**Kick-off: unmanned soft ice cream kiosk**

Operators of shopping centres, cinemas and stations want to sell soft ice cream with no seller on duty. We will build them a closed, glazed kiosk in which a robot makes each serving in full view and hands it out through a hatch. The customer orders and pays at the front, and chooses one of two flavours or a twist, one of three toppings and one of three sauces. The operator's own cleaning staff refill and wash it, so nothing routine may call for a technician.

- Volume: 100 kiosks a year. It is a mid-priced machine, and cost matters after hygiene and safety.
- Site: indoors, up to 30 °C. It must stand within 2.0 m by 2.0 m and 2.7 m high, counting everything that sticks out except the mains cord, and weigh no more than 700 kg.
- Supply: 230 V, single phase, 3.5 kW in service.
- Serving: ready within a minute. The robot must carry 0.5 kg at its gripper.
- Cups: 200 ml, rim 90 mm, base 75 mm at most, nested 4 to 8 mm apart. Hold at least 180.
- Mix: at least 5 litres of each flavour, kept at 5 °C or below.
- Washing: every moving part that touches the mix comes out without tools.
- Power failure: no product may run out.
- Safety: nobody outside can reach the moving robot, and opening any door stops it. A closing hatch may press on a hand with 50 N at most.
- Access: customers handle nothing lower than 0.3 m or higher than 1.2 m.

Food-contact and machinery safety rules apply. We have the usual shop of a vending machine builder: sheet metal, welding, machining, 3D printing, painting and electronics assembly. Outside suppliers offer moulding, casting, forging, extrusion, pressing, glass and catalogue parts.

**Design reasoning**

## Carrying an open cup between five places

The cup goes from magazine to freezer, topping, sauce and hatch, and always stays upright. It needs three positions and a heading, so four axes are enough.

| Option | At the brief's limits | Verdict |
|---|---|---|
| Turning column with lift and two level links | Only the lift holds weight | Chosen |
| Six-axis arm | At full reach its shoulder must hold 0.5 kg × 9.8 × 0.6 m = 3 N m for the cup, and the arm's own weight too; two axes are idle | Dearer |
| Overhead gantry | Its bridge meets the topping chutes, which hang from the ceiling | Rejected |

The column stands on the centre line, 480 mm behind the front. The farthest station, the hatch, is 551 mm from its axis. Links of 300 and 200 mm and a 100 mm fork reach 600 mm. The fork rises from 990 to 1,280 mm above the floor.

The moving links weigh an estimated 3.5 kg, and the carriage and riser that lift them another 1 kg. Each joint reaches full speed in 0.25 s.

| Axis | Needs | Has |
|---|---|---|
| Base, 90°/s | 0.65 kg m² with its rotor × 6.3 rad/s² = 4.1 N m | 10 N m, 50:1 strain wave unit |
| Lift, 150 mm/s | 49 N of weight + 5 N to speed up = 54 N | 100 N, ball screw of 10 mm lead |
| Elbow, 120°/s | 0.16 with its rotor × 8.4 = 1.3 N m | 4 N m, 50:1 |
| Wrist, 180°/s | 0.006 × 12.6 = 0.08 N m | 0.7 N m, 4:1 belt |

Only the lift can fall, so only its servo has a brake. The stretched arm tilts the guide block by about 4 kg × 9.8 × 0.3 m = 12 N m. A long block on a 15 mm miniature rail is rated at over 50 N m. Both reducers have crossed roller bearings. The fork is 4 mm stainless with a 30 mm neck: 4.9 N × 78 mm / 80 mm³ = 5 MPa. Each 7 mm arm of its ring sees 2.5 N × 65 mm / 19 mm³ = 9 MPa; the steel yields near 200.

## Two flavours on one supply

Two freezers with a full-size compressor each would take 2 × 1.1 kW, plus 1.5 kW at the shafts of the beater motors. That is 3.7 kW, over the limit. One condensing unit of 1,450 W therefore serves two cylinders and two hoppers, each through its own valve.

Each cylinder has a 96 mm bore, a beater with clip-on scrapers and a screw that pushes the product forward. Three pistons give left, twist and right. A spring shuts each one: 2.58 N/mm × 34 mm = 88 N shut and 152 N open, against a 200 N actuator. A motor without the spring would leave the valve open when power fails.

## A hatch that cannot trap a hand

The hatch is a box with a door to the customer and a shutter to the arm. A hinged door would swing into the queue. Rising panels would stand 366 mm above the box, across the window. Both panels therefore sink into the base on racks.

Each pinion is held in a slip clutch: 2 faces × 0.11 × 450 N × 9 mm = 0.9 N m, or 50 N at the 18 mm pitch radius. The 14 N panel rises to shut, so 36 N reaches a hand. A safety edge reopens the door. The arm has power only while the door or the shutter is shut.

## Cups, toppings and sauces

Each of three clear tubes has 572 mm for nested cups, so 71 fit at 8 mm. A slide lets go of the lowest cup while wedges hold back the next. Wire augers meter the toppings, and pumps in the base feed three sauce spouts.

## Mostly window, so the frame carries

A self-supporting sheet cabinet would lose its bracing to a front window about 1.4 m wide and side windows of 1,240 by 1,102 mm. A welded tube frame carries everything instead. The side windows are hinged, so staff reach cups, toppings and the freezer head through them.

## Making 100 a year

Few pieces repay a tool. The exceptions are the aluminium profiles, the scraper profile, the hoppers and their lids.

| Pieces | Material | Process and what it asks |
|---|---|---|
| Frame | Mild steel S235 | Sawn tube, welded; square or mitred ends |
| Fascia, skins, doors | Steel DC01 | Laser cut; cut edges broken 0.3 mm |
| Floor, counter, ceiling, roof | Aluminium 5052-H32 | Laser cut, flat, screwed down |
| Column | Aluminium 6063-T6 | Extruded; constant section |
| Links, carriage, foot | Aluminium 6061-T6 | Milled; rounded pocket corners |
| Hoppers | Stainless 304, 1.2 mm | Deep drawn; R40 corners, R16 floor |
| Cylinders | Stainless 304 | Sawn tube, turned end, welded |
| Freezer head, nozzles, pistons | Acetal | Milled or turned; lead-ins for the O-rings |
| Hatch box | Stainless 304, 2 mm | Laser cut, sides folded, welded |
| Pinions, clutch hubs | Stainless 303 | Turned; pinions then hobbed |
| Cup slides, column cap | PA12 | Printed |

Motors, reducers, actuators, the condensing unit, glass, payment units and switchgear are bought.

## Cables and hoses

The arm's wires rise through the hollow base, roll as a flat cable in the column and pass through the hollow elbow. Boards near the motors share one data and power line, which keeps that bundle small. Sauce hoses run below the counter, away from the cups.

## Building and washing it

The frame is welded and painted first. Floor, electrical box, pumps and condensing unit follow, then counter and ceiling. The arm is lowered onto two dowels, and the freezer slides in from the rear and then gets its back panel. Cup magazines, hatch, sauce spouts, roof, glass and doors come last.

For washing, the thumb nuts on the three draw rods are eased, and four hand nuts free the freezer head. The nozzles turn off by 40°. One knurled nut frees the pivot rod, after which handles and pistons lift out. The beaters pull out to the front and the hopper impellers lift off. Cylinders and hoppers are scrubbed in place.

## Check against the brief

| Target | Verdict |
|---|---|
| 2.0 × 2.0 × 2.7 m | Met: 1,675 mm over the outside stop button, 1,740 mm from console to rear hinges, 2,430 mm high |
| 700 kg | To be tested; estimates run from 515 to 590 kg |
| 230 V, 3.5 kW | To be tested; a twist draw is estimated at 3.5 kW, with nothing in hand; if it measures more, the compressor must pause during twists |
| 0.5 kg payload | Met on every axis, by the table above |
| One minute | To be tested; estimate 40 s, while frozen product lasts |
| 180 cups | Met: 213 |
| 5 litres a flavour | Met: over 6 litres below the top of the air tube |
| 5 °C in a 30 °C room | To be tested; estimated 60 W of cooling against 27 W gained |
| Tool-free washing | Met: beaters, screws, scrapers, seals, pistons and impellers come out by hand |
| No run-out | To be tested; 88 N must beat ring friction and the actuator |
| Robot out of reach; doors stop it | To be tested; the cell is closed, and every door and the roof lid has a safety switch. With the hatch door open, a 36 N push lowers the shutter and cuts the arm's power; it must stop before a hand arrives |
| 50 N on a hand | To be tested; 36 N rests on an assumed friction of 0.11; above 0.14 it passes 50 N, so every clutch must be set by its measured slip |
| 0.3 to 1.2 m | Met: code scanner from 352 mm, ice cream cup standing at 995 mm |
| Mid price | Not costed; the parts list must be priced before release |
| Food-contact and machinery rules | Not shown; material declarations and a risk assessment are still due |

Of these weak spots I accept the canisters and the castors; the others stay open until the buyer answers:

- The hoppers are filled from a platform, through an opening in the roof. The site needs about 3 m of free height there, where the brief gives 2.7 m, and, during filling and washing, free floor behind the kiosk, outside its 2.0 m square.
- The topping canisters have only about 105 mm above them and must come off their shelf for filling.
- On its castors the plinth clears the floor by 6 mm, so the kiosk rolls on level floors only.
- A twist draw takes 16.6 A, so the site needs a 32 A socket.
- At rated torque the two beaters put 2 × 650 W of heat into the product. That is nearly all the cooling there is, so twists in quick succession live on product already frozen. Only 150 W is left to cool the hoppers and freeze more: how many twists that allows must be worked out, and the buyer asked how many come in a row.

One hazard I do not accept: staff need both hands for the mix and could fall from plain steps. Each kiosk therefore comes with a bought platform on braked wheels, with a stair and a gate that shuts itself. Its deck is 1.0 m up, and its rails, 1.1 m high on all sides, end 20 mm below the roof, clear of the pouring. Staff set the mix on the deck from the floor, then climb with both hands free. The platform stands apart from the kiosk, so the model leaves it out.

design.py (build123d, millimetres) builds the pieces and their assembly, and ends with product, the parts list, where each made piece names the folder of its shop programs. Its other words: bodies: what moves as one, the first standing still; joins: how the copies of a body hold; joints: a tree, each at 0 in the pose drawn; stops: copies that meet at the end of a range; loops: pins that close a linkage; couples: gears, screws, belts and cables; springs: their two ends; cables: drawn only; order: each copy with the way it comes from, and how far; show: about six seconds of the product at work; along: threaded on before the wire is fixed; yearly: how many are made in a year; spec: the ratings, loads, sizes and flows of such a product; drives: what moves each axis; tools: tool points with their payload. Part 1 of 8:

FILE: design.py
"""Robotic soft ice cream kiosk: a glazed cell with a four-axis column arm, a twin freezer, cup, topping and sauce stations, and a hatch."""

import math
from functools import cache

from build123d import *


UP, DOWN, LEFT, RIGHT, FRONT, BACK = (0, 0, 1), (0, 0, -1), (-1, 0, 0), (1, 0, 0), (0, -1, 0), (0, 1, 0)
CUT = Mode.SUBTRACT
HOME = Location()
SIDES, HALF_TURNS = (-1, 1), [Rot(0, 0, 0), Rot(0, 0, 180)]
PITCH = {3: 0.5, 4: 0.7, 5: 0.8, 6: 1, 8: 1.25, 12: 1.75}
CORE = {3: 2.5, 4: 3.3, 5: 4.2, 6: 5, 8: 6.8, 12: 10.2}
CLEAR = {3: 3.4, 4: 4.5, 5: 5.5, 6: 6.6, 8: 9}
SINK = {3: 6, 4: 8, 5: 9.5}  # counterbores for cap screws
LEAD_IN, THROUGH = 0.5, 1200
RING_LEAD = (15, 0.5, 2)  # lead-in for an O-ring, ISO 3601-2: angle, radius at the mouth, radius into the bore
EDGE_BREAK = 0.3  # on the cut edges of the panels that a hand meets


# ---------------------------------------------------------------- places and features
def at(x, y, z, way=UP, turn=0):
    """A place whose z axis points along way."""
    return Location(Plane((x, y, z), x_dir=BACK if abs(way[0]) > 0.9 else RIGHT, z_dir=way)) * Rot(0, 0, turn)


def facing(place):
    return tuple((place * Pos(0, 0, 1)).position - place.position)


def both(size, middle=0):
    return middle - size, middle + size


def grid(xs, ys, zs, way=UP):
    xs, ys, zs = (v if isinstance(v, (tuple, list)) else (v,) for v in (xs, ys, zs))
    return [at(x, y, z, way) for x in xs for y in ys for z in zs]


def polar(radius, angle):
    return radius * math.cos(math.radians(angle)), radius * math.sin(math.radians(angle))


def circle_of(d, count, z, way=UP, start=0, x=0, y=0):
    return [at(x + u, y + v, z, way) for u, v in (polar(d / 2, start + 360 * k / count) for k in range(count))]


def on(frames, places):
    """Each of the places in each of the frames."""
    frames, places = (v if isinstance(v, list) else [v] for v in (frames, places))
    return [frame * place for frame in frames for place in places]


def under(places, depth):
    return on(places, Pos(0, 0, -depth))


def block(xs, ys, zs, mode=Mode.ADD, r=0, axis=Axis.Z):
    """A box between two x, two y and two z, with its edges along axis rounded."""
    (x0, x1), (y0, y1), (z0, z1) = sorted(xs), sorted(ys), sorted(zs)
    box = Solid.make_box(x1 - x0, y1 - y0, z1 - z0, Plane((x0, y0, z0)))
    add(box.fillet(r, box.edges().filter_by(axis)) if r else box, mode=mode)


def disc(d, z0, z1, x=0, y=0, mode=Mode.ADD):
    with Locations((x, y, (z0 + z1) / 2)):
        Cylinder(d / 2, abs(z1 - z0), mode=mode)


def drill(places, d, depth, start=0, mode=CUT):
    """Holes that run in from their places, beginning start below them."""
    with Locations(*on(places, Pos(0, 0, -start - depth / 2))):
        Cylinder(d / 2, depth, mode=mode)


def boss(places, d, height):
    drill(places, d, height, -height, Mode.ADD)


def tap(places, d, depth, start=0):
    """Blind threads, drilled three pitches deeper."""
    drill(places, d, depth, start)
    drill(places, CORE[d], depth + 3 * PITCH[d], start)


def lead_in(places, d):
    with Locations(*on(places, Pos(0, 0, -LEAD_IN / 2))):
        Cone(d / 2, d / 2 + LEAD_IN, LEAD_IN, mode=CUT)


def ring_lead_in(places, d, long):
    """A slim cone with rounded edges at the mouth of a bore that an O-ring enters."""
    angle, mouth, throat = RING_LEAD
    rim = d / 2 + long * math.tan(math.radians(angle))
    section = outline([(0, 1), (rim + 1, 1), (rim + 1, 0), (rim, 0, mouth), (d / 2, -long, throat), (d / 2, -long - 1), (0, -long - 1)], Plane.XZ)
    with Locations(*places):
        add(Solid.revolve(section, 360, Axis.Z), mode=CUT)


def break_edges(sheet, t, size):
    """Chamfers the cut edges of a sheet t thick, on both sides; with size 0 it stays as the laser leaves it."""
    if size:
        cuts = sheet.faces().filter_by(lambda face: face.area < 0.6 * t * sum(edge.length for edge in face.edges()))
        sides = set((sheet.faces() - cuts).edges())
        chamfer([edge for edge in cuts.edges() if edge in sides], size)


def outline(points, plane=Plane.XY):
    """A face through corners (x, y) or (x, y, radius)."""
    face = Face(Wire.make_polygon([(*p[:2], 0) for p in points]))
    for p in points:
        if len(p) > 2 and p[2] > 0:
            face = face.fillet_2d(p[2], [min(face.vertices(), key=lambda v: math.dist((v.X, v.Y), p[:2]))])
    return plane * face


def folded(points, t, r, plane=Plane.XY):
    """The section of a sheet t thick that lies left of the line through the points, bent with the inside radius r."""
    ways = [(Vector(*b) - Vector(*a)).normalized() for a, b in zip(points, points[1:])]
    right, left = [], []
    for k, p in enumerate(points):
        a, b = ways[max(k - 1, 0)], ways[min(k, len(ways) - 1)]
        q, turn = Vector(*p) + Vector(0, 0, 1).cross(a + b) * (t / (1 + a.dot(b))), a.cross(b).Z
        right.append((*p, 0 if abs(turn) < 1e-6 else r + t * (turn > 0)))
        left.append((q.X, q.Y, 0 if abs(turn) < 1e-6 else r + t * (turn < 0)))
    return outline(right + left[::-1], plane)


def span(face, way, start, end, mode=Mode.ADD):
    """Extrudes a face that lies through the origin, from start to end along way."""
    extrude(Pos(Vector(way) * start) * face, amount=end - start, dir=way, mode=mode)


def turned(*points):
    """A body about z from its half section, (diameter, z)."""
    revolve(outline([(d / 2, z) for d, z in points], Plane.XZ), Axis.Z)


def tube(length, wide, high, wall):
    """A rectangular hollow section along x."""
    block(both(length / 2), both(wide / 2), both(high / 2), r=2 * wall, axis=Axis.X)
    block(both(length), both(wide / 2 - wall), both(high / 2 - wall), CUT, r=wall, axis=Axis.X)


def mitre(end, wide):
    """Cuts a bar along x at 45 degrees; its +y side keeps the length."""
    way = math.copysign(1, end)
    span(outline([(end + way, wide / 2 + 1), (end - way * (wide + 1), -wide / 2 - 1), (end + way, -wide / 2 - 1)]), UP, -200, 200, CUT)


def stadium(a, b, wide, plane=Plane.XY):
    """A face with round ends about a and b."""
    a, b = Vector(*a), Vector(*b)
    along = (b - a).normalized() * (wide / 2)
    left = Vector(0, 0, 1).cross(along)
    return plane * Face(Wire([Edge.make_line(a - left, b - left), Edge.make_three_point_arc(b - left, b + along, b + left),
                              Edge.make_line(b + left, a + left), Edge.make_three_point_arc(a + left, a - along, a - left)]))


def window(place, wide, high, depth, r=0):
    """A cut-out that runs in from a place."""
    with Locations(place):
        block(both(wide / 2), both(high / 2), (-depth, 0), CUT, r=r)


def piped(path, d, bore=0, across=None):
    """Wire or tube along a run of edges."""
    start = Plane(path[0] @ 0, z_dir=across or path[0] % 0)
    add(Solid.sweep(Face(Wire.make_circle(d / 2, start), [Wire.make_circle(bore / 2, start)] if bore else []), Wire(path), is_frenet=bool(across)))


def bent(corners, radius):
    """The edges of a run through the corners, bent round each with the radius."""
    points, edges = [Vector(*corner) for corner in corners], []
    start = points[0]
    for before, corner, after in zip(points, points[1:], points[2:]):
        a, b = (corner - before).normalized(), (after - corner).normalized()
        cut = radius * math.tan(math.radians(a.get_angle(b)) / 2)
        edges += [Edge.make_line(start, corner - a * cut), Edge.make_tangent_arc(corner - a * cut, a, corner + b * cut)]
        start = corner + b * cut
    return [*edges, Edge.make_line(start, points[-1])]


def hoop(radius, angle, first, second, plane):
    """A leg along the plane's y, an arc about its origin, and a second leg."""
    x, y = polar(radius, 180 - angle)
    u, v = polar(second, 90 - angle)
    a, b, c, d, e = (plane.from_local_coords(p) for p in ((-radius, -first), (-radius, 0), (0, radius), (x, y), (x + u, y + v)))
    return [Edge.make_line(a, b), Edge.make_three_point_arc(b, c, d), Edge.make_line(d, e)]


@cache
def make_helix(radius, pitch, turns, d, bore=0):
    """Wire or tube wound about z, right-handed, from (radius, 0, 0)."""
    with BuildPart() as helix:
        piped([Edge.make_helix(pitch, pitch * turns, radius)], d, bore, BACK)
    return helix.part


# ---------------------------------------------------------------- standard parts
HEADS = {3: (5.5, 3, 2.5), 4: (7, 4, 3), 5: (8.5, 5, 4), 6: (10, 6, 5), 8: (13, 8, 6)}  # ISO 4762: diameter, height, key
BUTTONS = {3: (5.7, 1.65, 2), 4: (7.6, 2.2, 2.5), 5: (9.5, 2.75, 3), 6: (10.5, 3.3, 4)}  # ISO 7380


def hexagon(flats, z0, z1, mode=Mode.ADD):
    span(outline([polar(flats / math.sqrt(3), 60 * k) for k in range(6)]), UP, z0, z1, mode)


@cache
def make_cap_screw(d, length):
    head, high, key = HEADS[d]
    with BuildPart() as screw:
        turned((0, -length), (d - PITCH[d], -length), (d, PITCH[d] / 2 - length), (d, 0), (head, 0), (head, 0.9 * high), (head - 0.2 * high, high), (0, high))
        hexagon(key, 0.45 * high, high, CUT)
    return screw.part


@cache
def make_button_screw(d, length):
    head, high, key = BUTTONS[d]
    with BuildPart() as screw:
        turned((0, -length), (d - PITCH[d], -length), (d, PITCH[d] / 2 - length), (d, 0), (head, 0), (head, 0.15 * high), (0.8 * head, 0.6 * high), (0.5 * head, high), (0, high))
        hexagon(key, 0.3 * high, high, CUT)
    return screw.part


@cache
def make_hexagon_bolt(length, d=8, flats=13, high=5.3):
    with BuildPart() as bolt:
        disc(d, -length, 0)
        hexagon(flats, 0, high)
    return bolt.part


@cache
def make_set_screw(d, length):
    with BuildPart() as screw:
        turned((0, -length), (0.75 * d, -length), (d, d / 8 - length), (d, 0), (0, 0))
        hexagon(d / 2, -0.4 * length, 0, CUT)
    return screw.part


@cache
def make_thumb_screw(d, length, high):
    with BuildPart() as screw:
        turned((0, -length), (d, -length), (d, 0), (4 * d, 0), (4 * d, high), (0, high))
    return screw.part


@cache
def make_shoulder_screw(shoulder, grip, d, thread, head, high):
    with BuildPart() as screw:
        turned((0, -grip - thread), (d, -grip - thread), (d, -grip), (shoulder, -grip), (shoulder, 0), (head, 0), (head, high), (0, high))
        hexagon(shoulder / 2, high / 2, high, CUT)
    return screw.part


@cache
def make_nut(d, flats, high):
    with BuildPart() as nut:
        hexagon(flats, 0, high)
        Hole(d / 2, THROUGH)
    return nut.part


@cache
def make_pin(d, length):
    with BuildPart() as pin:
        disc(d, 0, length)
        chamfer(pin.edges().filter_by(GeomType.CIRCLE), d / 12)
    return pin.part


@cache
def make_ring(bore, d, high):
    """Washers, spacers, shaft seals and the rings of bearings."""
    with BuildPart() as ring:
        disc(d, 0, high)
        Hole(bore / 2, THROUGH)
    return ring.part


@cache
def make_o_ring(bore, cord):
    with BuildPart() as ring:
        Torus((bore + cord) / 2, cord / 2)
    return ring.part


@cache
def make_grommet(hole, sheet):
    with BuildPart() as grommet:
        turned((hole - 4, -sheet - 2), (hole, -sheet - 2), (hole + 1.4, -sheet), (hole, -sheet), (hole, 0), (hole + 5, 0), (hole + 5, 2), (hole - 4, 2))
    return grommet.part


RIVET_NUTS = {4: (6, 8.7, 4.5, 4.7), 5: (7, 9.8, 5.5, 5.6), 8: (11, 12.9, 8, 9)}  # hole, length as set, thread, neck


def rivet_holes(places, d, t):
    drill(places, RIVET_NUTS[d][0], t)


@cache
def make_rivet_nut(d):
    """As set, flush with the sheet; its thin head and the collar behind the sheet are left off"""
    hole, long, thread, neck = RIVET_NUTS[d]
    with BuildPart() as nut:
        turned((neck, 0), (hole + 0.02, 0), (hole + 0.02, -long), (d, -long), (d, thread - long), (neck, thread - long))
    return nut.part


CLINCH_NUT = (5, 6.4, 8.7)  # thread, hole, body


@cache
def make_clinch_nut():
    d, hole, body = CLINCH_NUT
    with BuildPart() as nut:
        turned((d, -0.9), (hole, -0.9), (hole, 0), (body, 0), (body, 2), (d, 2))
    return nut.part


@cache
def make_weld_stud():
    with BuildPart() as stud:
        turned((0, 0), (12, 0), (12, 1), (5, 1), (5, 12), (0, 12))
    return stud.part


# Worm gear motor 58 x 40, for the hatch and the augers; the output face lies on z = 0
WORM_BOX, WORM_END, WORM_CAN, WORM_SHAFT = (58, 40, 33), 18, (31.5, 60), 8
WORM_HOLES = grid((WORM_END - 5, WORM_END - 53), both(15), 0)


@cache
def make_worm_motor():
    long, wide, high = WORM_BOX
    with BuildPart() as case:
        block((WORM_END - long, WORM_END), both(wide / 2), (-high, 0), r=4)
        boss(at(WORM_END - long, 0, -high / 2, LEFT), *WORM_CAN)
        drill(WORM_HOLES, 4, 8)
        drill(HOME, WORM_SHAFT + 0.1, 22)
        drill(HOME, 24.4, 6.2, 21.9)
    return case.part


@cache
def make_worm_shaft(length):
    with BuildPart() as shaft:
        disc(WORM_SHAFT, -22, length)
        disc(24, -28, -22)
        block((WORM_SHAFT / 2 - 1, WORM_SHAFT), both(WORM_SHAFT), (3, length), CUT)
    return shaft.part


# Small linear actuator, for the draw valves and the cup slides; drawn with its rod out along z
ACTUATOR, ACTUATOR_ROD, ACTUATOR_NOSE = (36, 24, 100), 10, 5
ACTUATOR_HOLES = [at(-13, -12, -12, FRONT), at(13, -12, -88, FRONT)]


@cache
def make_actuator(stroke):
    wide, thick, long = ACTUATOR
    with BuildPart() as case:
        block(both(wide / 2), both(thick / 2), (-long, 0), r=2)
        drill(HOME, ACTUATOR_ROD + 0.1, 15)
        drill(HOME, 14.2, stroke + 10, 15)
        drill(ACTUATOR_HOLES, CLEAR[4], thick)
    return case.part


@cache
def make_actuator_rod(stroke):
    with BuildPart() as rod:
        disc(ACTUATOR_ROD, -15, stroke + ACTUATOR_NOSE)
        disc(14, -25, -15)
        drill(at(0, 0, stroke + ACTUATOR_NOSE), 6, 14)
    return rod.part


# The maker's two boards, each on four spacers or, on sheet, on four clinched standoffs
BOARD_T, BOARD_SPACER, BOARD_HOLE, BOARD_INSET = 1.6, 5, 3.2, 4
STANDOFF = (4.2, 8)
STANDOFF_ROOT = STANDOFF[1] - BOARD_SPACER  # from the sheet's far face to a board's place
JOINT_BOARD, STATION_BOARD, PLUG_HIGH = (110, 56), (100, 74), 9
JOINT_PLUGS = {"bus in": (-48, 1), "bus out": (49, -10), "motor": (49, 11), "encoder": (21, -22.5), "brake": (37, -22.5)}
STATION_PLUGS = {"bus in": (-43, 6), "bus out": (-43, -15), "motor 1": (44, 19), "motor 2": (44, 0), "motor 3": (44, -19), "photocell": (-5.5, -29)}


def board_holes(size, z=0):
    return grid(both(size[0] / 2 - BOARD_INSET), both(size[1] / 2 - BOARD_INSET), z)


def standoff_holes(boards, size):
    drill(on(boards, board_holes(size)), STANDOFF[0], STANDOFF_ROOT)


@cache
def make_board(size):
    with BuildPart() as board:
        block(both(size[0] / 2), both(size[1] / 2), (0, BOARD_T))
        drill(board_holes(size, BOARD_T), BOARD_HOLE, BOARD_T)
    return board.part


# ---------------------------------------------------------------- cabinet
WIDTH, FRAME_BACK, HEIGHT = 1600, 1578, 2120
FASCIA_T, SKIN_T, ROOF_T, DECK_T, CEILING_T = 1.5, 1.2, 1.5, 3, 2
CORNER_R, RETURN = 25, 100
TUBE, WALL, THIN_WALL = 40, 2, 1.5  # frame tube
POST, POST_X = 70, 709  # front posts and their inner faces
RING_WIDE, PLINTH_FOOT, PLINTH_TOP = 50, 10, 150
RING_X = WIDTH / 2 - FASCIA_T
SIDE_X = 791  # inner face of the side skins
FRAME_TOP = HEIGHT - ROOF_T
CELL_TOP = FRAME_TOP - TUBE
COUNTER_Z, COUNTER_BACK, DECK_PLAY = 870, 1555, 4
DECK_X = SIDE_X - TUBE - DECK_PLAY
RAIL_Z = COUNTER_Z - DECK_T - TUBE / 2
FLOOR_Z = PLINTH_TOP + DECK_T
CEILING_Z = CELL_TOP - CEILING_T
POST_BACK = FASCIA_T + POST
MEMBER_YS, FLOOR_BEARER_YS, ROOF_BEARER_YS = (380, 580, 905, 1530), (500, 1130), (275, 620, 940, 1370)
MEMBER_SCREW_X, BEARER_SCREW_XS, BEARER_WAY = 680, (-700, -200, 200, 450, 700), 660
WINDOW_Z, WINDOW_R, TRIM, TRIM_Y = (948, 1972), 309, 16, (-10, 20)
GLASS_T, GLAZING_BAR = 6, 20
GLAZING_Y = TRIM_Y[1] + GLASS_T
GLAZING_RAIL_ZS = (958, 1982)
SIDE_WINDOW_Y, SIDE_WINDOW_Z, SIDE_TRIM = (212, 1452), (965, 2067), (14, 6)
# The side windows are the staff's doors to cups, toppings and freezer head
PANE_PROUD, PANE_FRONT, PANE_GAP, JAMB_BACK = 0.2, 196, 2, 192.5
PANE_X = SIDE_X + SKIN_T + PANE_PROUD
LATCH_Y, LATCH_Z, LATCH_POST, DOOR_PAD = 1400, 1008, (121, 40, 20), (22, 30, 4)
LATCH_X = PANE_X - GLASS_T + PANE_PROUD - DOOR_PAD[2] - LATCH_POST[2]
# The shut pane lies on rubber along its top and rear edges, over the sill; studs on the hinge pass through it in bushes
STOP_BAR, STOP_STRIP, SHUT_Y, SHUT_Z = 20, 10, 1448, 2063
PANE_STUD_OUT, PANE_STUD_ZS, PANE_STUD, PANE_BUSH, PANE_LEAF = 27.5, range(-500, 501, 200), (6, 14), (10, 14, 2), 34.5
LOCK_PLATE = (70, 36, 1.5)
KICK_PLATE = (90, 1.5)  # along each side, over the plinth
DOORWAY_X, DOORWAY_Z = 690, (PLINTH_TOP, RAIL_Z - TUBE / 2)
ARM_Y, ARM_BOLTS, ARM_DOWEL_X, ARM_WELL = 480, 100, 54, 94
CASTOR_PLATE, CASTOR_PLATE_T, CASTOR_PLATE_Z = 170, 8, 108  # welded above and below to both plinths of its corner
CASTOR_AT, FOOT_AT, CASTOR_HOLES = (-115, 110), (-38, 62), (61.5, 51.5)
DUCT_X, DUCT_Y = (715, 784), (1464, FRAME_BACK - TUBE)
FOOT_TOP, FOOT_DRIVE, FOOT_WAY = 148, (8, 10), 32  # the feet are turned and locked from above, through the floor
CORD_X, CORD_Z = -500, 60  # the mains cord leaves through the rear plinth

SIDE_RING_LENGTH, SIDE_RAIL_LENGTH = FRAME_BACK - POST_BACK, FRAME_BACK - TUBE - POST_BACK
PLINTH_Z, TOP_RAIL_Z, CELL_Z = (PLINTH_FOOT + PLINTH_TOP) / 2, CELL_TOP + TUBE / 2, (PLINTH_TOP + CELL_TOP) / 2
FILLER = (CELL_TOP - PLINTH_TOP, 20, 6)
SIGN_BOLTS, CRUSH_SLEEVE = grid((-600, -200, 200, 600), FASCIA_T + TUBE / 2, CEILING_Z, DOWN), (12, 1.5, (-TUBE, 0))
ROOF_SCREW_XS, ROOF_SCREW_YS = (-400, 400), both(600, POST_BACK + SIDE_RING_LENGTH / 2)
ROOF_SCREWS = grid(both(RING_X - RING_WIDE / 2), ROOF_SCREW_YS, HEIGHT) + grid(ROOF_SCREW_XS, FRAME_BACK - RING_WIDE / 2, HEIGHT)
COUNTER_SCREWS = grid(both(MEMBER_SCREW_X), (MEMBER_YS[0], *MEMBER_YS[2:]), COUNTER_Z)
FLOOR_SCREWS = grid(BEARER_SCREW_XS[::4], FLOOR_BEARER_YS, FLOOR_Z)
CEILING_SCREWS = grid(BEARER_SCREW_XS, ROOF_BEARER_YS, CEILING_Z, DOWN)
ARM_BOLT_PLACES = grid(both(ARM_BOLTS / 2), both(ARM_BOLTS / 2), -DECK_T - 8, DOWN)
ARM_DOWELS = grid(both(ARM_DOWEL_X), 0, 0)
CORNERS = [(x, y) for x in SIDES for y in SIDES]
CASTOR_PLATES = [Location(Plane((x * (RING_X - RING_WIDE), FASCIA_T + RING_WIDE if y > 0 else FRAME_BACK - RING_WIDE, CASTOR_PLATE_Z), x_dir=(x, 0, 0), z_dir=(0, 0, x * y))) for x, y in CORNERS]
CASTORS = [Pos(*tuple((plate * Pos(*CASTOR_AT)).position)[:2], CASTOR_PLATE_Z - CASTOR_PLATE_T / 2) for plate in CASTOR_PLATES]
FEET = [Pos(*tuple((plate * Pos(*FOOT_AT)).position)[:2], 0) for plate in CASTOR_PLATES]
CASTOR_BOLTS = grid(both(CASTOR_HOLES[0] / 2), both(CASTOR_HOLES[1] / 2), -2.5, DOWN)


def along_side(side, x, y, z):
    """For a bar along y on that side, its own +y outward and its +x to the rear."""
    return Location(Plane((side * x, y, z), x_dir=BACK, z_dir=(0, 0, -side)))


def upright(x, y, z):
    return Pos(x, y, z) * Rot(0, -90, 0)


@cache
def make_tube(length, wide=TUBE, high=TUBE, wall=WALL):
    with BuildPart() as bar:
        tube(length, wide, high, wall)
    return bar.part


@cache
def make_pipe(d, wall, zs):
    with BuildPart() as pipe:
        disc(d, *zs)
        if wall:
            Hole(d / 2 - wall, THROUGH)
    return pipe.part


@cache
def make_bar(length, wide, high):
    with BuildPart() as bar:
        Box(length, wide, high)
    return bar.part


@cache
def make_side_plinth():
    with BuildPart() as bar:
        tube(SIDE_RING_LENGTH, RING_WIDE, PLINTH_TOP - PLINTH_FOOT, THIN_WALL)
        mitre(SIDE_RING_LENGTH / 2, RING_WIDE)
    return bar.part


@cache
def make_rear_plinth():
    with BuildPart() as bar:
        tube(2 * RING_X, RING_WIDE, PLINTH_TOP - PLINTH_FOOT, THIN_WALL)
        for end in both(RING_X):
            mitre(end, RING_WIDE)
        drill(at(CORD_X, RING_WIDE / 2, CORD_Z - PLINTH_Z, BACK), GROMMET, RING_WIDE)
    return bar.part


@cache
def make_top_side_rail():
    with BuildPart() as bar:
        tube(SIDE_RING_LENGTH, RING_WIDE, TUBE, THIN_WALL)
        mitre(SIDE_RING_LENGTH / 2, RING_WIDE)
        rivet_holes(grid([y - POST_BACK - SIDE_RING_LENGTH / 2 for y in ROOF_SCREW_YS], 0, TUBE / 2), 4, TUBE)
    return bar.part


@cache
def make_top_rear_rail():
    with BuildPart() as bar:
        tube(2 * RING_X, RING_WIDE, TUBE, THIN_WALL)
        for end in both(RING_X):
            mitre(end, RING_WIDE)
        rivet_holes(grid(ROOF_SCREW_XS, 0, TUBE / 2), 4, THIN_WALL)
    return bar.part


@cache
def make_top_front_rail():
    with BuildPart() as bar:
        tube(2 * POST_X, TUBE, TUBE, WALL)
        drill(grid([p.position.X for p in SIGN_BOLTS], 0, TUBE / 2), CRUSH_SLEEVE[0] + 0.2, TUBE)
    return bar.part


@cache
def make_cross_member():
    with BuildPart() as bar:
        tube(2 * (SIDE_X - TUBE), TUBE, TUBE, WALL)
        rivet_holes(grid(both(MEMBER_SCREW_X), 0, TUBE / 2), 4, WALL)
    return bar.part


@cache
def make_bearer():
    with BuildPart() as bar:
        tube(2 * (RING_X - RING_WIDE), TUBE / 2, TUBE, WALL)
        rivet_holes(grid(BEARER_SCREW_XS, 0, TUBE / 2), 4, WALL)
        drill(at(BEARER_WAY, TUBE / 4, 0, BACK), GROMMET, TUBE / 2)
    return bar.part


@cache
def make_castor_plate():
    notch = (POST_X - RING_X + RING_WIDE - 1, POST - RING_WIDE + 1)
    with BuildPart() as plate:
        span(outline([(-CASTOR_PLATE, 0), (notch[0], 0), (*notch, 3), (0, notch[1]), (0, CASTOR_PLATE), (-CASTOR_PLATE, CASTOR_PLATE, 15)]), UP, *both(CASTOR_PLATE_T / 2))
        drill(grid(both(CASTOR_HOLES[0] / 2, CASTOR_AT[0]), both(CASTOR_HOLES[1] / 2, CASTOR_AT[1]), CASTOR_PLATE_T / 2), 8, CASTOR_PLATE_T)
        drill(at(*FOOT_AT, CASTOR_PLATE_T / 2), 12, CASTOR_PLATE_T)
    return plate.part


@cache
def make_arm_plate():
    with BuildPart() as plate:
        block(both(90), both((MEMBER_YS[1] - MEMBER_YS[0] - TUBE) / 2), (-DECK_T - 8, -DECK_T), r=5)
        Hole(ARM_WELL / 2, THROUGH)
        drill(ARM_BOLT_PLACES, CLEAR[8], 8)
        drill(ARM_DOWELS, 5.97, 8, DECK_T)
    return plate.part


def arch(inset):
    x, (low, high) = POST_X - inset, WINDOW_Z
    return outline([(-x, low + inset), (x, low + inset), (x, high - inset, WINDOW_R - inset), (-x, high - inset, WINDOW_R - inset)], Plane.XZ)


@cache
def make_fascia(edge=EDGE_BREAK):
    with BuildPart() as fascia:
        span(folded([(-WIDTH / 2, RETURN), (-WIDTH / 2, 0), (WIDTH / 2, 0), (WIDTH / 2, RETURN)], FASCIA_T, CORNER_R - FASCIA_T), UP, PLINTH_FOOT, FRAME_TOP)
        span(arch(-0.5), BACK, 0, FASCIA_T, CUT)
        block(both(DOORWAY_X), (0, FASCIA_T), DOORWAY_Z, CUT, r=5, axis=Axis.Y)
        break_edges(fascia, FASCIA_T, edge)
    return fascia.part


@cache
def make_side_skin(edge=EDGE_BREAK):
    with BuildPart() as skin:
        block((0, SKIN_T), (POST_BACK, FRAME_BACK), (PLINTH_TOP, CELL_TOP))
        block((0, SKIN_T), (JAMB_BACK, SIDE_WINDOW_Y[1] + PANE_GAP), [z + k * PANE_GAP for z, k in zip(SIDE_WINDOW_Z, SIDES)], CUT)
        break_edges(skin, SKIN_T, edge)
    return skin.part


@cache
def make_left_skin(edge=EDGE_BREAK):
    """The side skin that carries the outer stop button."""
    with BuildPart() as skin:
        add(make_side_skin(edge=0))
        stop_holes(OUTER_STOP, SKIN_T)
        break_edges(skin, SKIN_T, edge)
    return skin.part


@cache
def make_kick_plate(edge=EDGE_BREAK):
    high, t = KICK_PLATE
    with BuildPart() as plate:
        block(both(t / 2), SIDE_WINDOW_Y, (PLINTH_TOP, PLINTH_TOP + high), r=2, axis=Axis.X)
        break_edges(plate, t, edge)
    return plate.part


def deck(back, top, t):
    """A sheet that slides in between the rear posts, notched for the front ones; its rivet nuts' holes are drilled in the welded frame."""
    x, y = POST_X - DECK_PLAY, POST_BACK + DECK_PLAY
    span(outline([(-x, 3), (x, 3), (x, y, 2), (DECK_X, y), (DECK_X, back, 3), (-DECK_X, back, 3), (-DECK_X, y), (-x, y, 2)]), UP, top - t, top)


@cache
def make_floor():
    with BuildPart() as floor:
        deck(FRAME_BACK - 1, FLOOR_Z, DECK_T)
        drill(FLOOR_SCREWS, CLEAR[5], DECK_T)
        for d, places in FLOOR_NUTS.items():
            rivet_holes(places, d, DECK_T)
        drill(MAINS_GLAND, 20.5, DECK_T)
        drill(on(FEET, Pos(0, 0, FLOOR_Z)), FOOT_WAY, DECK_T)
    return floor.part


@cache
def make_counter():
    with BuildPart() as counter:
        deck(COUNTER_BACK, COUNTER_Z, DECK_T)
        drill(COUNTER_SCREWS, CLEAR[5], DECK_T)
        drill(ARM, ARM_WELL, DECK_T)
        drill(on(ARM, ARM_BOLT_PLACES), 10, DECK_T, 8)
        drill(on(ARM, ARM_DOWELS), 8, DECK_T)
        block(both(HATCH_X + 0.5, HATCH_AT[0]), both(HATCH_Y + 0.5, HATCH_AT[1]), (COUNTER_Z - DECK_T, COUNTER_Z), CUT)
        rivet_holes(STAINLESS_NUTS["counter"], 4, DECK_T)
        drill(SAUCE_SPOUTS, BULKHEAD[0] + 0.5, DECK_T)
        drill(TRAY * TRAY_DRAIN, DRAIN[0] + 1, DECK_T)
        drill(COUNTER_GROMMETS, GROMMET, DECK_T)
        drill(FREEZER * FREEZER_WELL, WELL_D, DECK_T)
        rivet_holes(STEEL_NUTS["case fan"], 4, DECK_T)
        for fan in CASE_FANS:
            fan_slots(fan, (COUNTER_Z - DECK_T, COUNTER_Z))
    return counter.part


LAMPS, LAMP = grid(both(640), 535, CEILING_Z, DOWN), (100, 32)
BATTEN, BATTEN_AT = (1200, 30, 24), at(-90, 1400, CEILING_Z, DOWN)
LAMP_BASE, BATTEN_SCREW_XS, BATTEN_PLAY = 3, both(568), 2  # the lamps are screwed on from below
LAMP_SCREWS, BATTEN_SCREWS = grid(both(30), 0, LAMP_BASE), grid(BATTEN_SCREW_XS, 0, LAMP_BASE)
LAMP_NUTS = under(on(LAMPS, LAMP_SCREWS) + on(BATTEN_AT, BATTEN_SCREWS), LAMP_BASE)
SLEEVE_HOLE = 10
# The hoppers are filled, seen into and scrubbed from above, from steps at the rear, through an opening in ceiling and roof
# Its lid lifts out after two thumb screws inside the cell; a tray under the lid closes the ceiling flush, and a safety switch sees it
FILL_X, FILL_WIDE, FILL_YS = 76, 490, (ROOF_BEARER_YS[2] + TUBE / 4, ROOF_BEARER_YS[3] - TUBE / 4)
FILL, FILL_LONG = Pos(FILL_X, sum(FILL_YS) / 2), FILL_YS[1] - FILL_YS[0]
FILL_PLAY, FILL_LAP, FILL_GRIP, FILL_SCREW_Y = 3, 20, 20, 100
TRIMMER_X = FILL_WIDE / 2 + 31
TRIMMERS, TRIMMER_WAY = on(FILL, grid(both(TRIMMER_X), 0, TOP_RAIL_Z)), [at(side * TUBE / 4, -100, 0, (side, 0, 0)) for side in SIDES]
FILL_SWITCH, FILL_SCREWS = at(-TUBE / 4, 0, 0, LEFT, 90), grid(both(TRIMMER_X), FILL_SCREW_Y, CEILING_Z, DOWN)
FILL_NUTS = grid(both(TRIMMER_X), FILL_SCREW_Y, HEIGHT + ROOF_T)


@cache
def make_ceiling():
    with BuildPart() as ceiling:
        deck(FRAME_BACK - 1, CELL_TOP, CEILING_T)
        drill(CEILING_SCREWS, CLEAR[5], CEILING_T)
        drill(SIGN_BOLTS, CLEAR[8], CEILING_T)
        rivet_holes(LAMP_NUTS, 4, CEILING_T)
        drill(on(TOPPING, HANGER_TOPS), CLEAR[5], CEILING_T)
        standoff_holes(TOPPING_BOARD, STATION_BOARD)
        drill([*LAMPS, BATTEN_AT], SLEEVE_HOLE, CEILING_T)
        drill(CEILING_GROMMETS, GROMMET, CEILING_T)
        window(FILL * Pos(0, 0, CELL_TOP), FILL_WIDE, FILL_LONG, CEILING_T, FILL_PLAY)
        drill(on(FILL, FILL_SCREWS), CLEAR[6], CEILING_T)
    return ceiling.part


@cache
def make_roof(edge=EDGE_BREAK):
    """With its lid off and the sign's bolts eased it slides out to the rear, and lays open the ceiling's cables and board."""
    with BuildPart() as roof:
        span(outline([(-WIDTH / 2, 0, CORNER_R), (WIDTH / 2, 0, CORNER_R), (WIDTH / 2, FRAME_BACK + 1, 3), (-WIDTH / 2, FRAME_BACK + 1, 3)]), UP, FRAME_TOP, HEIGHT)
        drill(ROOF_SCREWS, CLEAR[5], ROOF_T)
        for x, y, _ in (bolt.position for bolt in SIGN_BOLTS):
            span(stadium((x, y), (x, -y), 10), UP, FRAME_TOP, HEIGHT, CUT)
        window(FILL * Pos(0, 0, HEIGHT), FILL_WIDE, FILL_LONG, ROOF_T, FILL_PLAY)
        drill(on(FILL, FILL_NUTS), CLEAR[6], ROOF_T, ROOF_T)
        break_edges(roof, ROOF_T, edge)
    return roof.part


@cache
def make_trimmer():
    with BuildPart() as bar:
        with Locations(Rot(0, 0, 90)):
            tube(FILL_LONG, TUBE / 2, TUBE, THIN_WALL)
        drill(at(0, FILL_SCREW_Y, TUBE / 2), CLEAR[6], TUBE)
        drill(TRIMMER_WAY[1], GROMMET, TUBE / 2)
        rivet_holes(on(FILL_SWITCH, SWITCH_NUTS), 4, THIN_WALL)
    return bar.part


@cache
def make_roof_lid(edge=EDGE_BREAK):
    half = FILL_LONG / 2 + FILL_LAP
    with BuildPart() as lid:
        span(folded([(-half, HEIGHT), (half, HEIGHT), (half, HEIGHT + FILL_GRIP)], ROOF_T, ROOF_T, Plane.YZ), RIGHT, *both(TRIMMER_X + FILL_LAP))
        drill(FILL_NUTS, CLINCH_NUT[1], ROOF_T)
        break_edges(lid, ROOF_T, edge)
    return lid.part


@cache
def make_lid_tray():
    half = FILL_WIDE / 2 - FILL_PLAY
    with BuildPart() as tray:
        span(folded([(-half, HEIGHT), (-half, CEILING_Z), (half, CEILING_Z), (half, HEIGHT)], ROOF_T, ROOF_T, Plane.XZ), BACK, *both(FILL_LONG / 2 - FILL_PLAY))
    return tray.part


@cache
def make_rear_liner():
    """A white channel in each rear corner; the right one carries the ceiling's cable."""
    half = (DUCT_Y[1] - DUCT_Y[0]) / 2
    with BuildPart() as liner:
        span(folded([(DUCT_X[1] - 22, half), (DUCT_X[0], half), (DUCT_X[0], -half), (DUCT_X[1], -half)], 1, 1), UP, *both((CEILING_Z - COUNTER_Z) / 2 - 3))
    return liner.part


@cache
def make_window_arch():
    with BuildPart() as trim:
        span(arch(0), BACK, *TRIM_Y)
        span(arch(TRIM), BACK, *TRIM_Y, CUT)
        block(both(POST_X), TRIM_Y, both(TRIM, WINDOW_Z[0]), CUT)
    return trim.part


@cache
def make_trim(length, wide, thick):
    with BuildPart() as trim:
        block(both(length / 2), both(wide / 2), (0, thick))
        for end in both(length / 2):
            mitre(end, wide)
    return trim.part


def frame_of(face, long, high, wide):
    """Places of the two level and the two upright strips of a mitred frame."""
    return [[face * Rot(0, 0, turn + flip) * Pos(0, (size - wide) / 2) for flip in (0, 180)] for turn, size in ((0, high), (90, long))]


SIDE_WINDOW = (SIDE_WINDOW_Y[1] - SIDE_WINDOW_Y[0], SIDE_WINDOW_Z[1] - SIDE_WINDOW_Z[0])
SIDE_WINDOWS = [at(side * PANE_X, sum(SIDE_WINDOW_Y) / 2, sum(SIDE_WINDOW_Z) / 2, (side, 0, 0)) for side in SIDES]
SIDE_TRIMS = frame_of(HOME, *SIDE_WINDOW, SIDE_TRIM[0])
JAMB_Z, SILL_Y = (RAIL_Z + TUBE / 2, CELL_TOP), (JAMB_BACK, LATCH_Y - LATCH_POST[1] / 2)
LATCH_POSTS = [Pos(side * (LATCH_X + LATCH_POST[2] / 2), LATCH_Y, JAMB_Z[0] + LATCH_POST[0] / 2) * Rot(0, 0, 90 - 90 * side) * Rot(0, -90, 0) for side in SIDES]
LATCH_SWITCH = at(4.5, 0, LATCH_POST[2] / 2, UP, 90)  # sees the lock's tongue
SKINS, SHUT_X, SHUT_RAIL_Y = grid((-SIDE_X - SKIN_T, SIDE_X), 0, 0), LATCH_X + STOP_BAR / 2, (JAMB_BACK, SHUT_Y - STOP_BAR / 2)
STRIP_X, STRIP_SHIFT = SHUT_X + (STOP_BAR + DOOR_PAD[2]) / 2, 2


@cache
def make_front_pane():
    with BuildPart() as pane:
        span(arch(2), BACK, TRIM_Y[1], GLAZING_Y)
        block(both(HATCH_OPENING[0] / 2 + 5, HATCH_AT[0]), (0, GLAZING_Y + 1), (0, COUNTER_Z + HATCH_SILL + HATCH_OPENING[1] + 5), CUT, r=8, axis=Axis.Y)
    return pane.part


@cache
def make_side_pane():
    with BuildPart() as pane:
        block((0, GLASS_T), (PANE_FRONT, SIDE_WINDOW_Y[1]), SIDE_WINDOW_Z, r=3, axis=Axis.X)
        drill(at(GLASS_T, LATCH_Y, LATCH_Z, RIGHT), 19.5, GLASS_T)
        drill([at(GLASS_T, stud.position.Y, stud.position.Z, RIGHT) for stud in on(SIDE_HINGES[1], PANE_STUDS)], PANE_BUSH[0] + 0.2, GLASS_T)
    return pane.part


@cache
def make_latch_post():
    with BuildPart() as post:
        tube(*LATCH_POST, WALL)
        rivet_holes(on(LATCH_SWITCH, SWITCH_NUTS), 4, WALL)
    return post.part


@cache
def make_lamp():
    d, high = LAMP
    with BuildPart() as lamp:
        turned((0, 0), (d, 0), (d, high - 6), (d - 12, high), (0, high))
        drill(LAMP_SCREWS, CLEAR[4], LAMP_BASE)
        drill(LAMP_SCREWS, SINK[5], high, -high)
    return lamp.part


@cache
def make_batten():
    long, wide, high = BATTEN
    with BuildPart() as batten:
        span(outline([(-wide / 2, 0), (wide / 2, 0), (wide / 2, high, 12), (-wide / 2, high, 12)], Plane.YZ), RIGHT, *both(long / 2))
        for end in SIDES:
            block((end * (long / 2 - 50), end * (long / 2 - 15)), both(wide / 2 + 3), (0, high + 3), r=2, axis=Axis.X)
        for x in BATTEN_SCREW_XS:
            ends = [(end, 0) for end in both(BATTEN_PLAY, x)]
            span(stadium(*ends, CLEAR[4]), UP, 0, LAMP_BASE, CUT)
            span(stadium(*ends, SINK[5]), UP, LAMP_BASE, 2 * high, CUT)
    return batten.part


@cache
def make_castor_fork():
    """Swivel castor 75, top plate 77 x 67; it hangs clear of the floor while the feet carry, and is drawn fixed"""
    with BuildPart() as fork:
        block(both(38.5), both(33.5), (-2.5, 0), r=6)
        disc(50, -14, -2.5)
        for side in SIDES:
            span(outline([(-18, -13), (18, -13), (-20, -72, 6), (-40, -72, 6)], Plane.XZ), BACK, *sorted((side * 14, side * 16.5)))
        boss(at(-30, -16, -62.5, BACK), 8, 32)
        drill(CASTOR_BOLTS, 8.4, 2.5)
    return fork.part


@cache
def make_castor_wheel():
    with BuildPart() as wheel:
        disc(75, -12.5, 12.5)
        fillet(wheel.edges().filter_by(GeomType.CIRCLE), 4)
        disc(20, -13.8, 13.8)
        Hole(4.1, THROUGH)
    return wheel.part


@cache
def make_levelling_foot():
    flats, high = FOOT_DRIVE
    with BuildPart() as foot:
        turned((0, 0), (60, 0), (60, 5), (20, 18), (12, 18), (12, FOOT_TOP - high), (0, FOOT_TOP - high))
        hexagon(flats, FOOT_TOP - high, FOOT_TOP)
    return foot.part


# ---------------------------------------------------------------- sign
SIGN, SIGN_R, SIGN_T, SIGN_BAND = (1560, 80, 310), 250, 1, 5
SIGN_INSIDE = SIGN[1] - 2 * SIGN_T
SIGN_SOLE, SIGN_SPACER_XS = 8, (-450, 0, 450)
SIGN_AT = Pos(0, 0, HEIGHT)


def sign_outline(inset, foot=0):
    x, z = SIGN[0] / 2 - inset, SIGN[2] - inset
    return outline([(-x, foot), (x, foot), (x, z, SIGN_R - inset), (-x, z, SIGN_R - inset)], Plane.XZ)


@cache
def make_sign_face(edge=EDGE_BREAK):
    with BuildPart() as face:
        span(sign_outline(1), BACK, 0, SIGN_T)
        break_edges(face, SIGN_T, edge)
    return face.part


@cache
def make_sign_band():
    with BuildPart() as band:
        span(sign_outline(0), BACK, SIGN_T, SIGN[1] - SIGN_T)
        span(sign_outline(SIGN_BAND, -1), BACK, 0, SIGN[1], CUT)
    return band.part


@cache
def make_sign_sole():
    with BuildPart() as sole:
        block(both(SIGN[0] / 2 - SIGN_BAND - 1), (SIGN_T, SIGN[1] - SIGN_T), (0, SIGN_SOLE))
        drill([at(p.position.X, p.position.Y, SIGN_SOLE) for p in SIGN_BOLTS], 8, SIGN_SOLE)
        for x in (-400, 0, 400):
            block(both(150, x), both(20, SIGN[1] / 2), (0, SIGN_SOLE), CUT, r=10)
    return sole.part


# ---------------------------------------------------------------- doors, console and payment
DOOR_X, DOOR_Z, DOOR_T = 756, (125, 900), 1.5
STIFFENER, STIFFENER_X, STIFFENER_ZS, LOCK_Z = 20, 660, (172, 808), 600
OUTLINE, OUTLINE_Z, OUTLINE_STRIP = (1416, 755), 512.5, (16, 4)
OUTLINE_STRIPS = frame_of(at(0, -DOOR_T, OUTLINE_Z, FRONT), *OUTLINE, OUTLINE_STRIP[0])
KNUCKLE, HINGE_LEAF, HINGE_OUT = 8, 1.5, 4.5
FRONT_HINGE_LENGTH, SIDE_HINGE_LENGTH, REAR_HINGE_LENGTH = 720, 1060, 1800
FRONT_HINGE = Pos(DOOR_X + 6, -HINGE_OUT, OUTLINE_Z)
CONSOLE_X, CONSOLE_Z, CONSOLE_DEEP, CONSOLE_LEDGE, CONSOLE_LEAN = (170, 615), 686, 156, 18, 36
CONSOLE_SLOPE = (CONSOLE_DEEP - CONSOLE_LEDGE) / math.sin(math.radians(CONSOLE_LEAN)) - 4
CONSOLE_TOP = CONSOLE_Z + CONSOLE_SLOPE * math.cos(math.radians(CONSOLE_LEAN))
CONSOLE_NOSE = -DOOR_T - CONSOLE_LEDGE - CONSOLE_SLOPE * math.sin(math.radians(CONSOLE_LEAN))
CONSOLE_LINE = [(-DOOR_T, CONSOLE_TOP), (-DOOR_T - CONSOLE_LEDGE, CONSOLE_TOP), (CONSOLE_NOSE, CONSOLE_Z), (-DOOR_T, CONSOLE_Z)]
CONSOLE_FACE = Pos(0, CONSOLE_NOSE, CONSOLE_Z) * Rot(90 - CONSOLE_LEAN, 0, 0) * Pos(0, CONSOLE_SLOPE / 2)
# Behind the screen's cover glass lie a 12.1 inch panel (4:3, active area 246 x 184.5) and the box of its electronics
SCREEN, SCREEN_BODY, SCREEN_BOX, SCREEN_AT = (280, 210, 5), (261, 204, 10), (200, 140, 22), CONSOLE_FACE * Pos(456, 2)
SCREEN_SCREWS = grid(both(136.5), (-5, 50), -DOOR_T, DOWN)
CARD_READER, CARD_READER_AT = (97, 125, 15), CONSOLE_FACE * Pos(248, 15)
CARD_READER_SCREWS = grid(both(30), 35, -DOOR_T, DOWN)
COIN, COIN_BODY, COIN_AT = (80, 153, 4), (52, 120, 110), at(326, -DOOR_T, 430, FRONT)
COIN_SCREWS = grid(both(33), both(68), COIN[2])
BEZEL_T, BEZEL_ROUND = 10, 3
SLOT_BEZEL, SLOT_AT = (102, 34, 9, 13), at(479, -DOOR_T, 499, FRONT)  # wide, high, rim, corner
SQUARE_BEZEL, SQUARE_AT = (126, 104, 12, 18), at(476, -DOOR_T, 404, FRONT)
UNIT_FLANGE = 2
LOCK, LOCK_THROW = (100, 40, 24), 18
LOCK_AT = at(-STIFFENER_X - 18, STIFFENER, LOCK_Z, BACK)
LOCK_SCREWS = grid((60, 88), 0, LOCK[2])
HUB, HUB_AT = (110, 50, 25), at(400, STIFFENER, LOCK_Z, BACK)
HUB_SCREWS = grid(both(48), 0, HUB[2])
LOCK_RAIL_NUTS = under(on(LOCK_AT, LOCK_SCREWS), LOCK[2]) + under(on(HUB_AT, HUB_SCREWS), HUB[2])


def bezel_screws(bezel):
    return grid(both((bezel[0] - bezel[2]) / 2), 0, -DOOR_T - UNIT_FLANGE, DOWN)


@cache
def make_front_door(edge=EDGE_BREAK):
    with BuildPart() as door:
        block(both(DOOR_X), (-DOOR_T, 0), DOOR_Z, r=3, axis=Axis.Y)
        block((CONSOLE_X[0] + 20, CONSOLE_X[1] - 10), (-DOOR_T, 0), (CONSOLE_Z + 10, STIFFENER_ZS[1] - 15), CUT, r=10, axis=Axis.Y)
        window(COIN_AT, COIN_BODY[0] + 1, COIN_BODY[1] + 1, DOOR_T)
        drill(on(COIN_AT, COIN_SCREWS), CLEAR[4], DOOR_T, COIN[2])
        for bezel, place in ((SLOT_BEZEL, SLOT_AT), (SQUARE_BEZEL, SQUARE_AT)):
            window(place, bezel[0] - 2 * bezel[2], bezel[1] - 2 * bezel[2], DOOR_T, bezel[3] - bezel[2])
            drill(on(place, bezel_screws(bezel)), CLEAR[3], DOOR_T, UNIT_FLANGE)
        break_edges(door, DOOR_T, edge)
    return door.part


@cache
def make_lock_rail():
    with BuildPart() as rail:
        tube(2 * STIFFENER_X - STIFFENER, STIFFENER, STIFFENER, WALL)
        rivet_holes(on(Pos(0, -STIFFENER / 2, -LOCK_Z), LOCK_RAIL_NUTS), 4, WALL)
    return rail.part


@cache
def make_console():
    with BuildPart() as console:
        span(folded(CONSOLE_LINE, DOOR_T, DOOR_T, Plane.YZ), RIGHT, CONSOLE_X[0] + DOOR_T, CONSOLE_X[1] - DOOR_T)
        window(SCREEN_AT, SCREEN_BODY[0] + 1, SCREEN_BODY[1] + 1, DOOR_T, 2)
        drill(CARD_READER_AT, 24, DOOR_T)
        drill(on(CARD_READER_AT, CARD_READER_SCREWS) + on(SCREEN_AT, SCREEN_SCREWS), CLEAR[3], DOOR_T)
    return console.part


@cache
def make_console_cheek(edge=EDGE_BREAK):
    with BuildPart() as cheek:
        span(outline([(*p, 2 * DOOR_T * (k in (1, 2))) for k, p in enumerate(CONSOLE_LINE)], Plane.YZ), RIGHT, 0, DOOR_T)
        break_edges(cheek, DOOR_T, edge)
    return cheek.part

@cache
def make_screen():
    with BuildPart() as screen:
        block(both(SCREEN[0] / 2), both(SCREEN[1] / 2), (0, SCREEN[2]), r=3)
        block(both(SCREEN_BODY[0] / 2), both(SCREEN_BODY[1] / 2), (-SCREEN_BODY[2], 0), r=3)
        block(both(SCREEN_BOX[0] / 2), both(SCREEN_BOX[1] / 2), (-SCREEN_BOX[2], 0), r=3)
        drill(SCREEN_SCREWS, 3, 4.2, DOOR_T)
    return screen.part


@cache
def make_card_reader():
    with BuildPart() as reader:
        block(both(CARD_READER[0] / 2), both(CARD_READER[1] / 2), (0, CARD_READER[2]), r=8)
        chamfer(reader.edges().group_by(Axis.Z)[-1], 2)
        drill(CARD_READER_SCREWS, 3, 8, DOOR_T)
    return reader.part


@cache
def make_coin_acceptor():
    wide, high, t = COIN
    with BuildPart() as unit:
        block(both(wide / 2), both(high / 2), (0, t), r=4)
        block(both(COIN_BODY[0] / 2), both(COIN_BODY[1] / 2), (-COIN_BODY[2], 0))
        block((-24, 14), (-16, 4), (-20, t), CUT, r=2)  # returned coins
        block((4, 7), (22, 54), (-30, t), CUT)  # coin slot
        block((-22, 12), (-58, -26), (t, t + 10), r=4)  # cup
        block((-18, 8), (-52, -20), (t + 1, t + 8), CUT)
        disc(13, t, t + 6, -14, 38)  # return button
        drill(COIN_SCREWS, CLEAR[4], t)
    return unit.part


@cache
def make_bezel(size):
    wide, high, rim, corner = size
    with BuildPart() as bezel:
        block(both(wide / 2), both(high / 2), (0, BEZEL_T), r=corner)
        block(both(wide / 2 - rim), both(high / 2 - rim), (0, BEZEL_T), CUT, r=corner - rim)
        fillet(bezel.edges().group_by(Axis.Z)[-1], BEZEL_ROUND)
        tap(bezel_screws(size), 3, 7.3, DOOR_T + UNIT_FLANGE)
    return bezel.part


@cache
def make_panel_unit(bezel, high, deep, mouth):
    """The receipt printer or the code scanner behind its bezel"""
    with BuildPart() as unit:
        block(both(bezel[0] / 2 + 2), both(bezel[1] / 2 - 5), (-DOOR_T - UNIT_FLANGE, -DOOR_T))
        block(both(bezel[0] / 2 - bezel[2] - 1), (5 - bezel[1] / 2, high + 5 - bezel[1] / 2), (-deep, -DOOR_T - UNIT_FLANGE), r=4)
        block(both(mouth[0] / 2), both(mouth[1] / 2), (-DOOR_T - 3, -DOOR_T), CUT)
        drill(bezel_screws(bezel), CLEAR[3], UNIT_FLANGE)
    return unit.part


@cache
def make_bolt_lock():
    long, wide, high = LOCK
    with BuildPart() as lock:
        block((0, long), both(wide / 2), (0, high), r=3)
        drill(at(0, 0, high / 2, LEFT), 10.2, 10)
        drill(at(0, 0, high / 2, LEFT), 14.2, LOCK_THROW + 8, 10)
        drill(LOCK_SCREWS, CLEAR[4], high)
    return lock.part


@cache
def make_door_hub():
    long, wide, high = HUB
    with BuildPart() as hub:
        block(both(long / 2), both(wide / 2), (0, high), r=3)
        drill(HUB_SCREWS, CLEAR[4], high)
    return hub.part


@cache
def make_lock_bolt():
    with BuildPart() as bolt:
        drill(at(10, 0, LOCK[2] / 2, RIGHT), 10, 38, mode=Mode.ADD)
        boss(at(10, 0, LOCK[2] / 2, RIGHT), 14, 8)
    return bolt.part


@cache
def make_hinge_leaf(length, door_t):
    """A piano hinge along z, lying on the plane y = HINGE_OUT: the leaf on the frame (door_t 0) has the pin, the other lies on the door."""
    way, count = -1 if door_t else 1, 2 * round(length / 240) + 1
    pitch, face = length / count, HINGE_OUT - door_t
    with BuildPart() as leaf:
        block((way * (KNUCKLE / 2 + 0.3), way * 12.5 if way > 0 else -20), (face - HINGE_LEAF, face), both(length / 2))
        for k in range(bool(door_t), count, 2):
            zs = both(pitch / 2 - 0.2, (k + 0.5) * pitch - length / 2)
            disc(KNUCKLE, *zs)
            block((0, way * KNUCKLE), (face - HINGE_LEAF, face), zs)
        disc(4.1 if door_t else 4, *both(length / 2 - 0.2), mode=CUT if door_t else Mode.ADD)
    return leaf.part


# Two rear doors; room air enters the base by the slots of the left one, and the condenser blows its warm air out through those of the right one
REAR_DOOR_X, REAR_DOOR_Z, REAR_DOOR_T = (2, 762), (130, 2100), 1
REAR_UPRIGHT_XS, REAR_BAR_ZS = (22, 725), (196, 885, 2050)
CAM_LOCK_X, CAM_LOCK_Z, CAM_GRIP, LOCK_HOLE = 70, 765, 30, (16.2, 19.4)
VENT_X, VENT_Z, VENT_SLOT, VENT_PITCH, VENT_COUNT = 420, (222, 472), 10, 15, 23
# The cell's air enters through the doors and, lower down, their liners; two fans under the counter draw it past the beater motors into the base
CELL_VENT_XS, CELL_VENT_ZS, CELL_VENT_SLOT = range(55, 161, VENT_PITCH), ((1400, 1700), (960, 1260)), 6
# Behind the base's slots lies an insect screen, and on those of each liner a filter mat
VENT_SCREEN, CELL_FILTER, SCREEN_RIM, SCREEN_RIB = (380, 296, 4), (135, 330, 6), 10, 3
VENT_SCREENS = grid(both(VENT_X), FRAME_BACK, 355, FRONT)
CELL_FILTERS = grid(both((CELL_VENT_XS[0] + CELL_VENT_XS[-1]) / 2), FRAME_BACK - STIFFENER - 1, sum(CELL_VENT_ZS[1]) / 2, FRONT)
LINER_X = (REAR_UPRIGHT_XS[1] + STIFFENER / 2 + REAR_DOOR_X[0]) / 2
REAR_FACE = FRAME_BACK + REAR_DOOR_T
REAR_LEAVES = [Pos(0, FRAME_BACK + REAR_DOOR_T / 2) * Rot(0, 0, turn) for turn in (180, 0)]
REAR_HINGES = [Location(Plane((side * (REAR_DOOR_X[1] + 6), FRAME_BACK + HINGE_OUT, sum(REAR_DOOR_Z) / 2), x_dir=(side, 0, 0), z_dir=(0, 0, -side))) for side in SIDES]
CAM_SCREW = at(0, 0, -CAM_GRIP - 2, DOWN)
REAR_LOCKS = [at(side * CAM_LOCK_X, REAR_FACE, CAM_LOCK_Z, BACK) for side in SIDES]
SIDE_LOCKS = [at(side * PANE_X, LATCH_Y, LATCH_Z, (side, 0, 0), 90 - 90 * side) for side in SIDES]
SIDE_HINGES = [Location(Plane((side * (SIDE_X + SKIN_T + HINGE_OUT), JAMB_BACK - 1, sum(SIDE_WINDOW_Z) / 2), x_dir=FRONT, z_dir=(0, 0, -side))) for side in SIDES]
CAM_LOCKS = REAR_LOCKS + SIDE_LOCKS
PANE_STUDS = grid(-PANE_STUD_OUT, HINGE_OUT - PANE_PROUD, list(PANE_STUD_ZS), BACK)


def cell_vents(zs, shift=0):
    for x in CELL_VENT_XS:
        span(stadium(*((x - shift, z) for z in zs), CELL_VENT_SLOT, Plane.XZ), BACK, -1, 1, CUT)
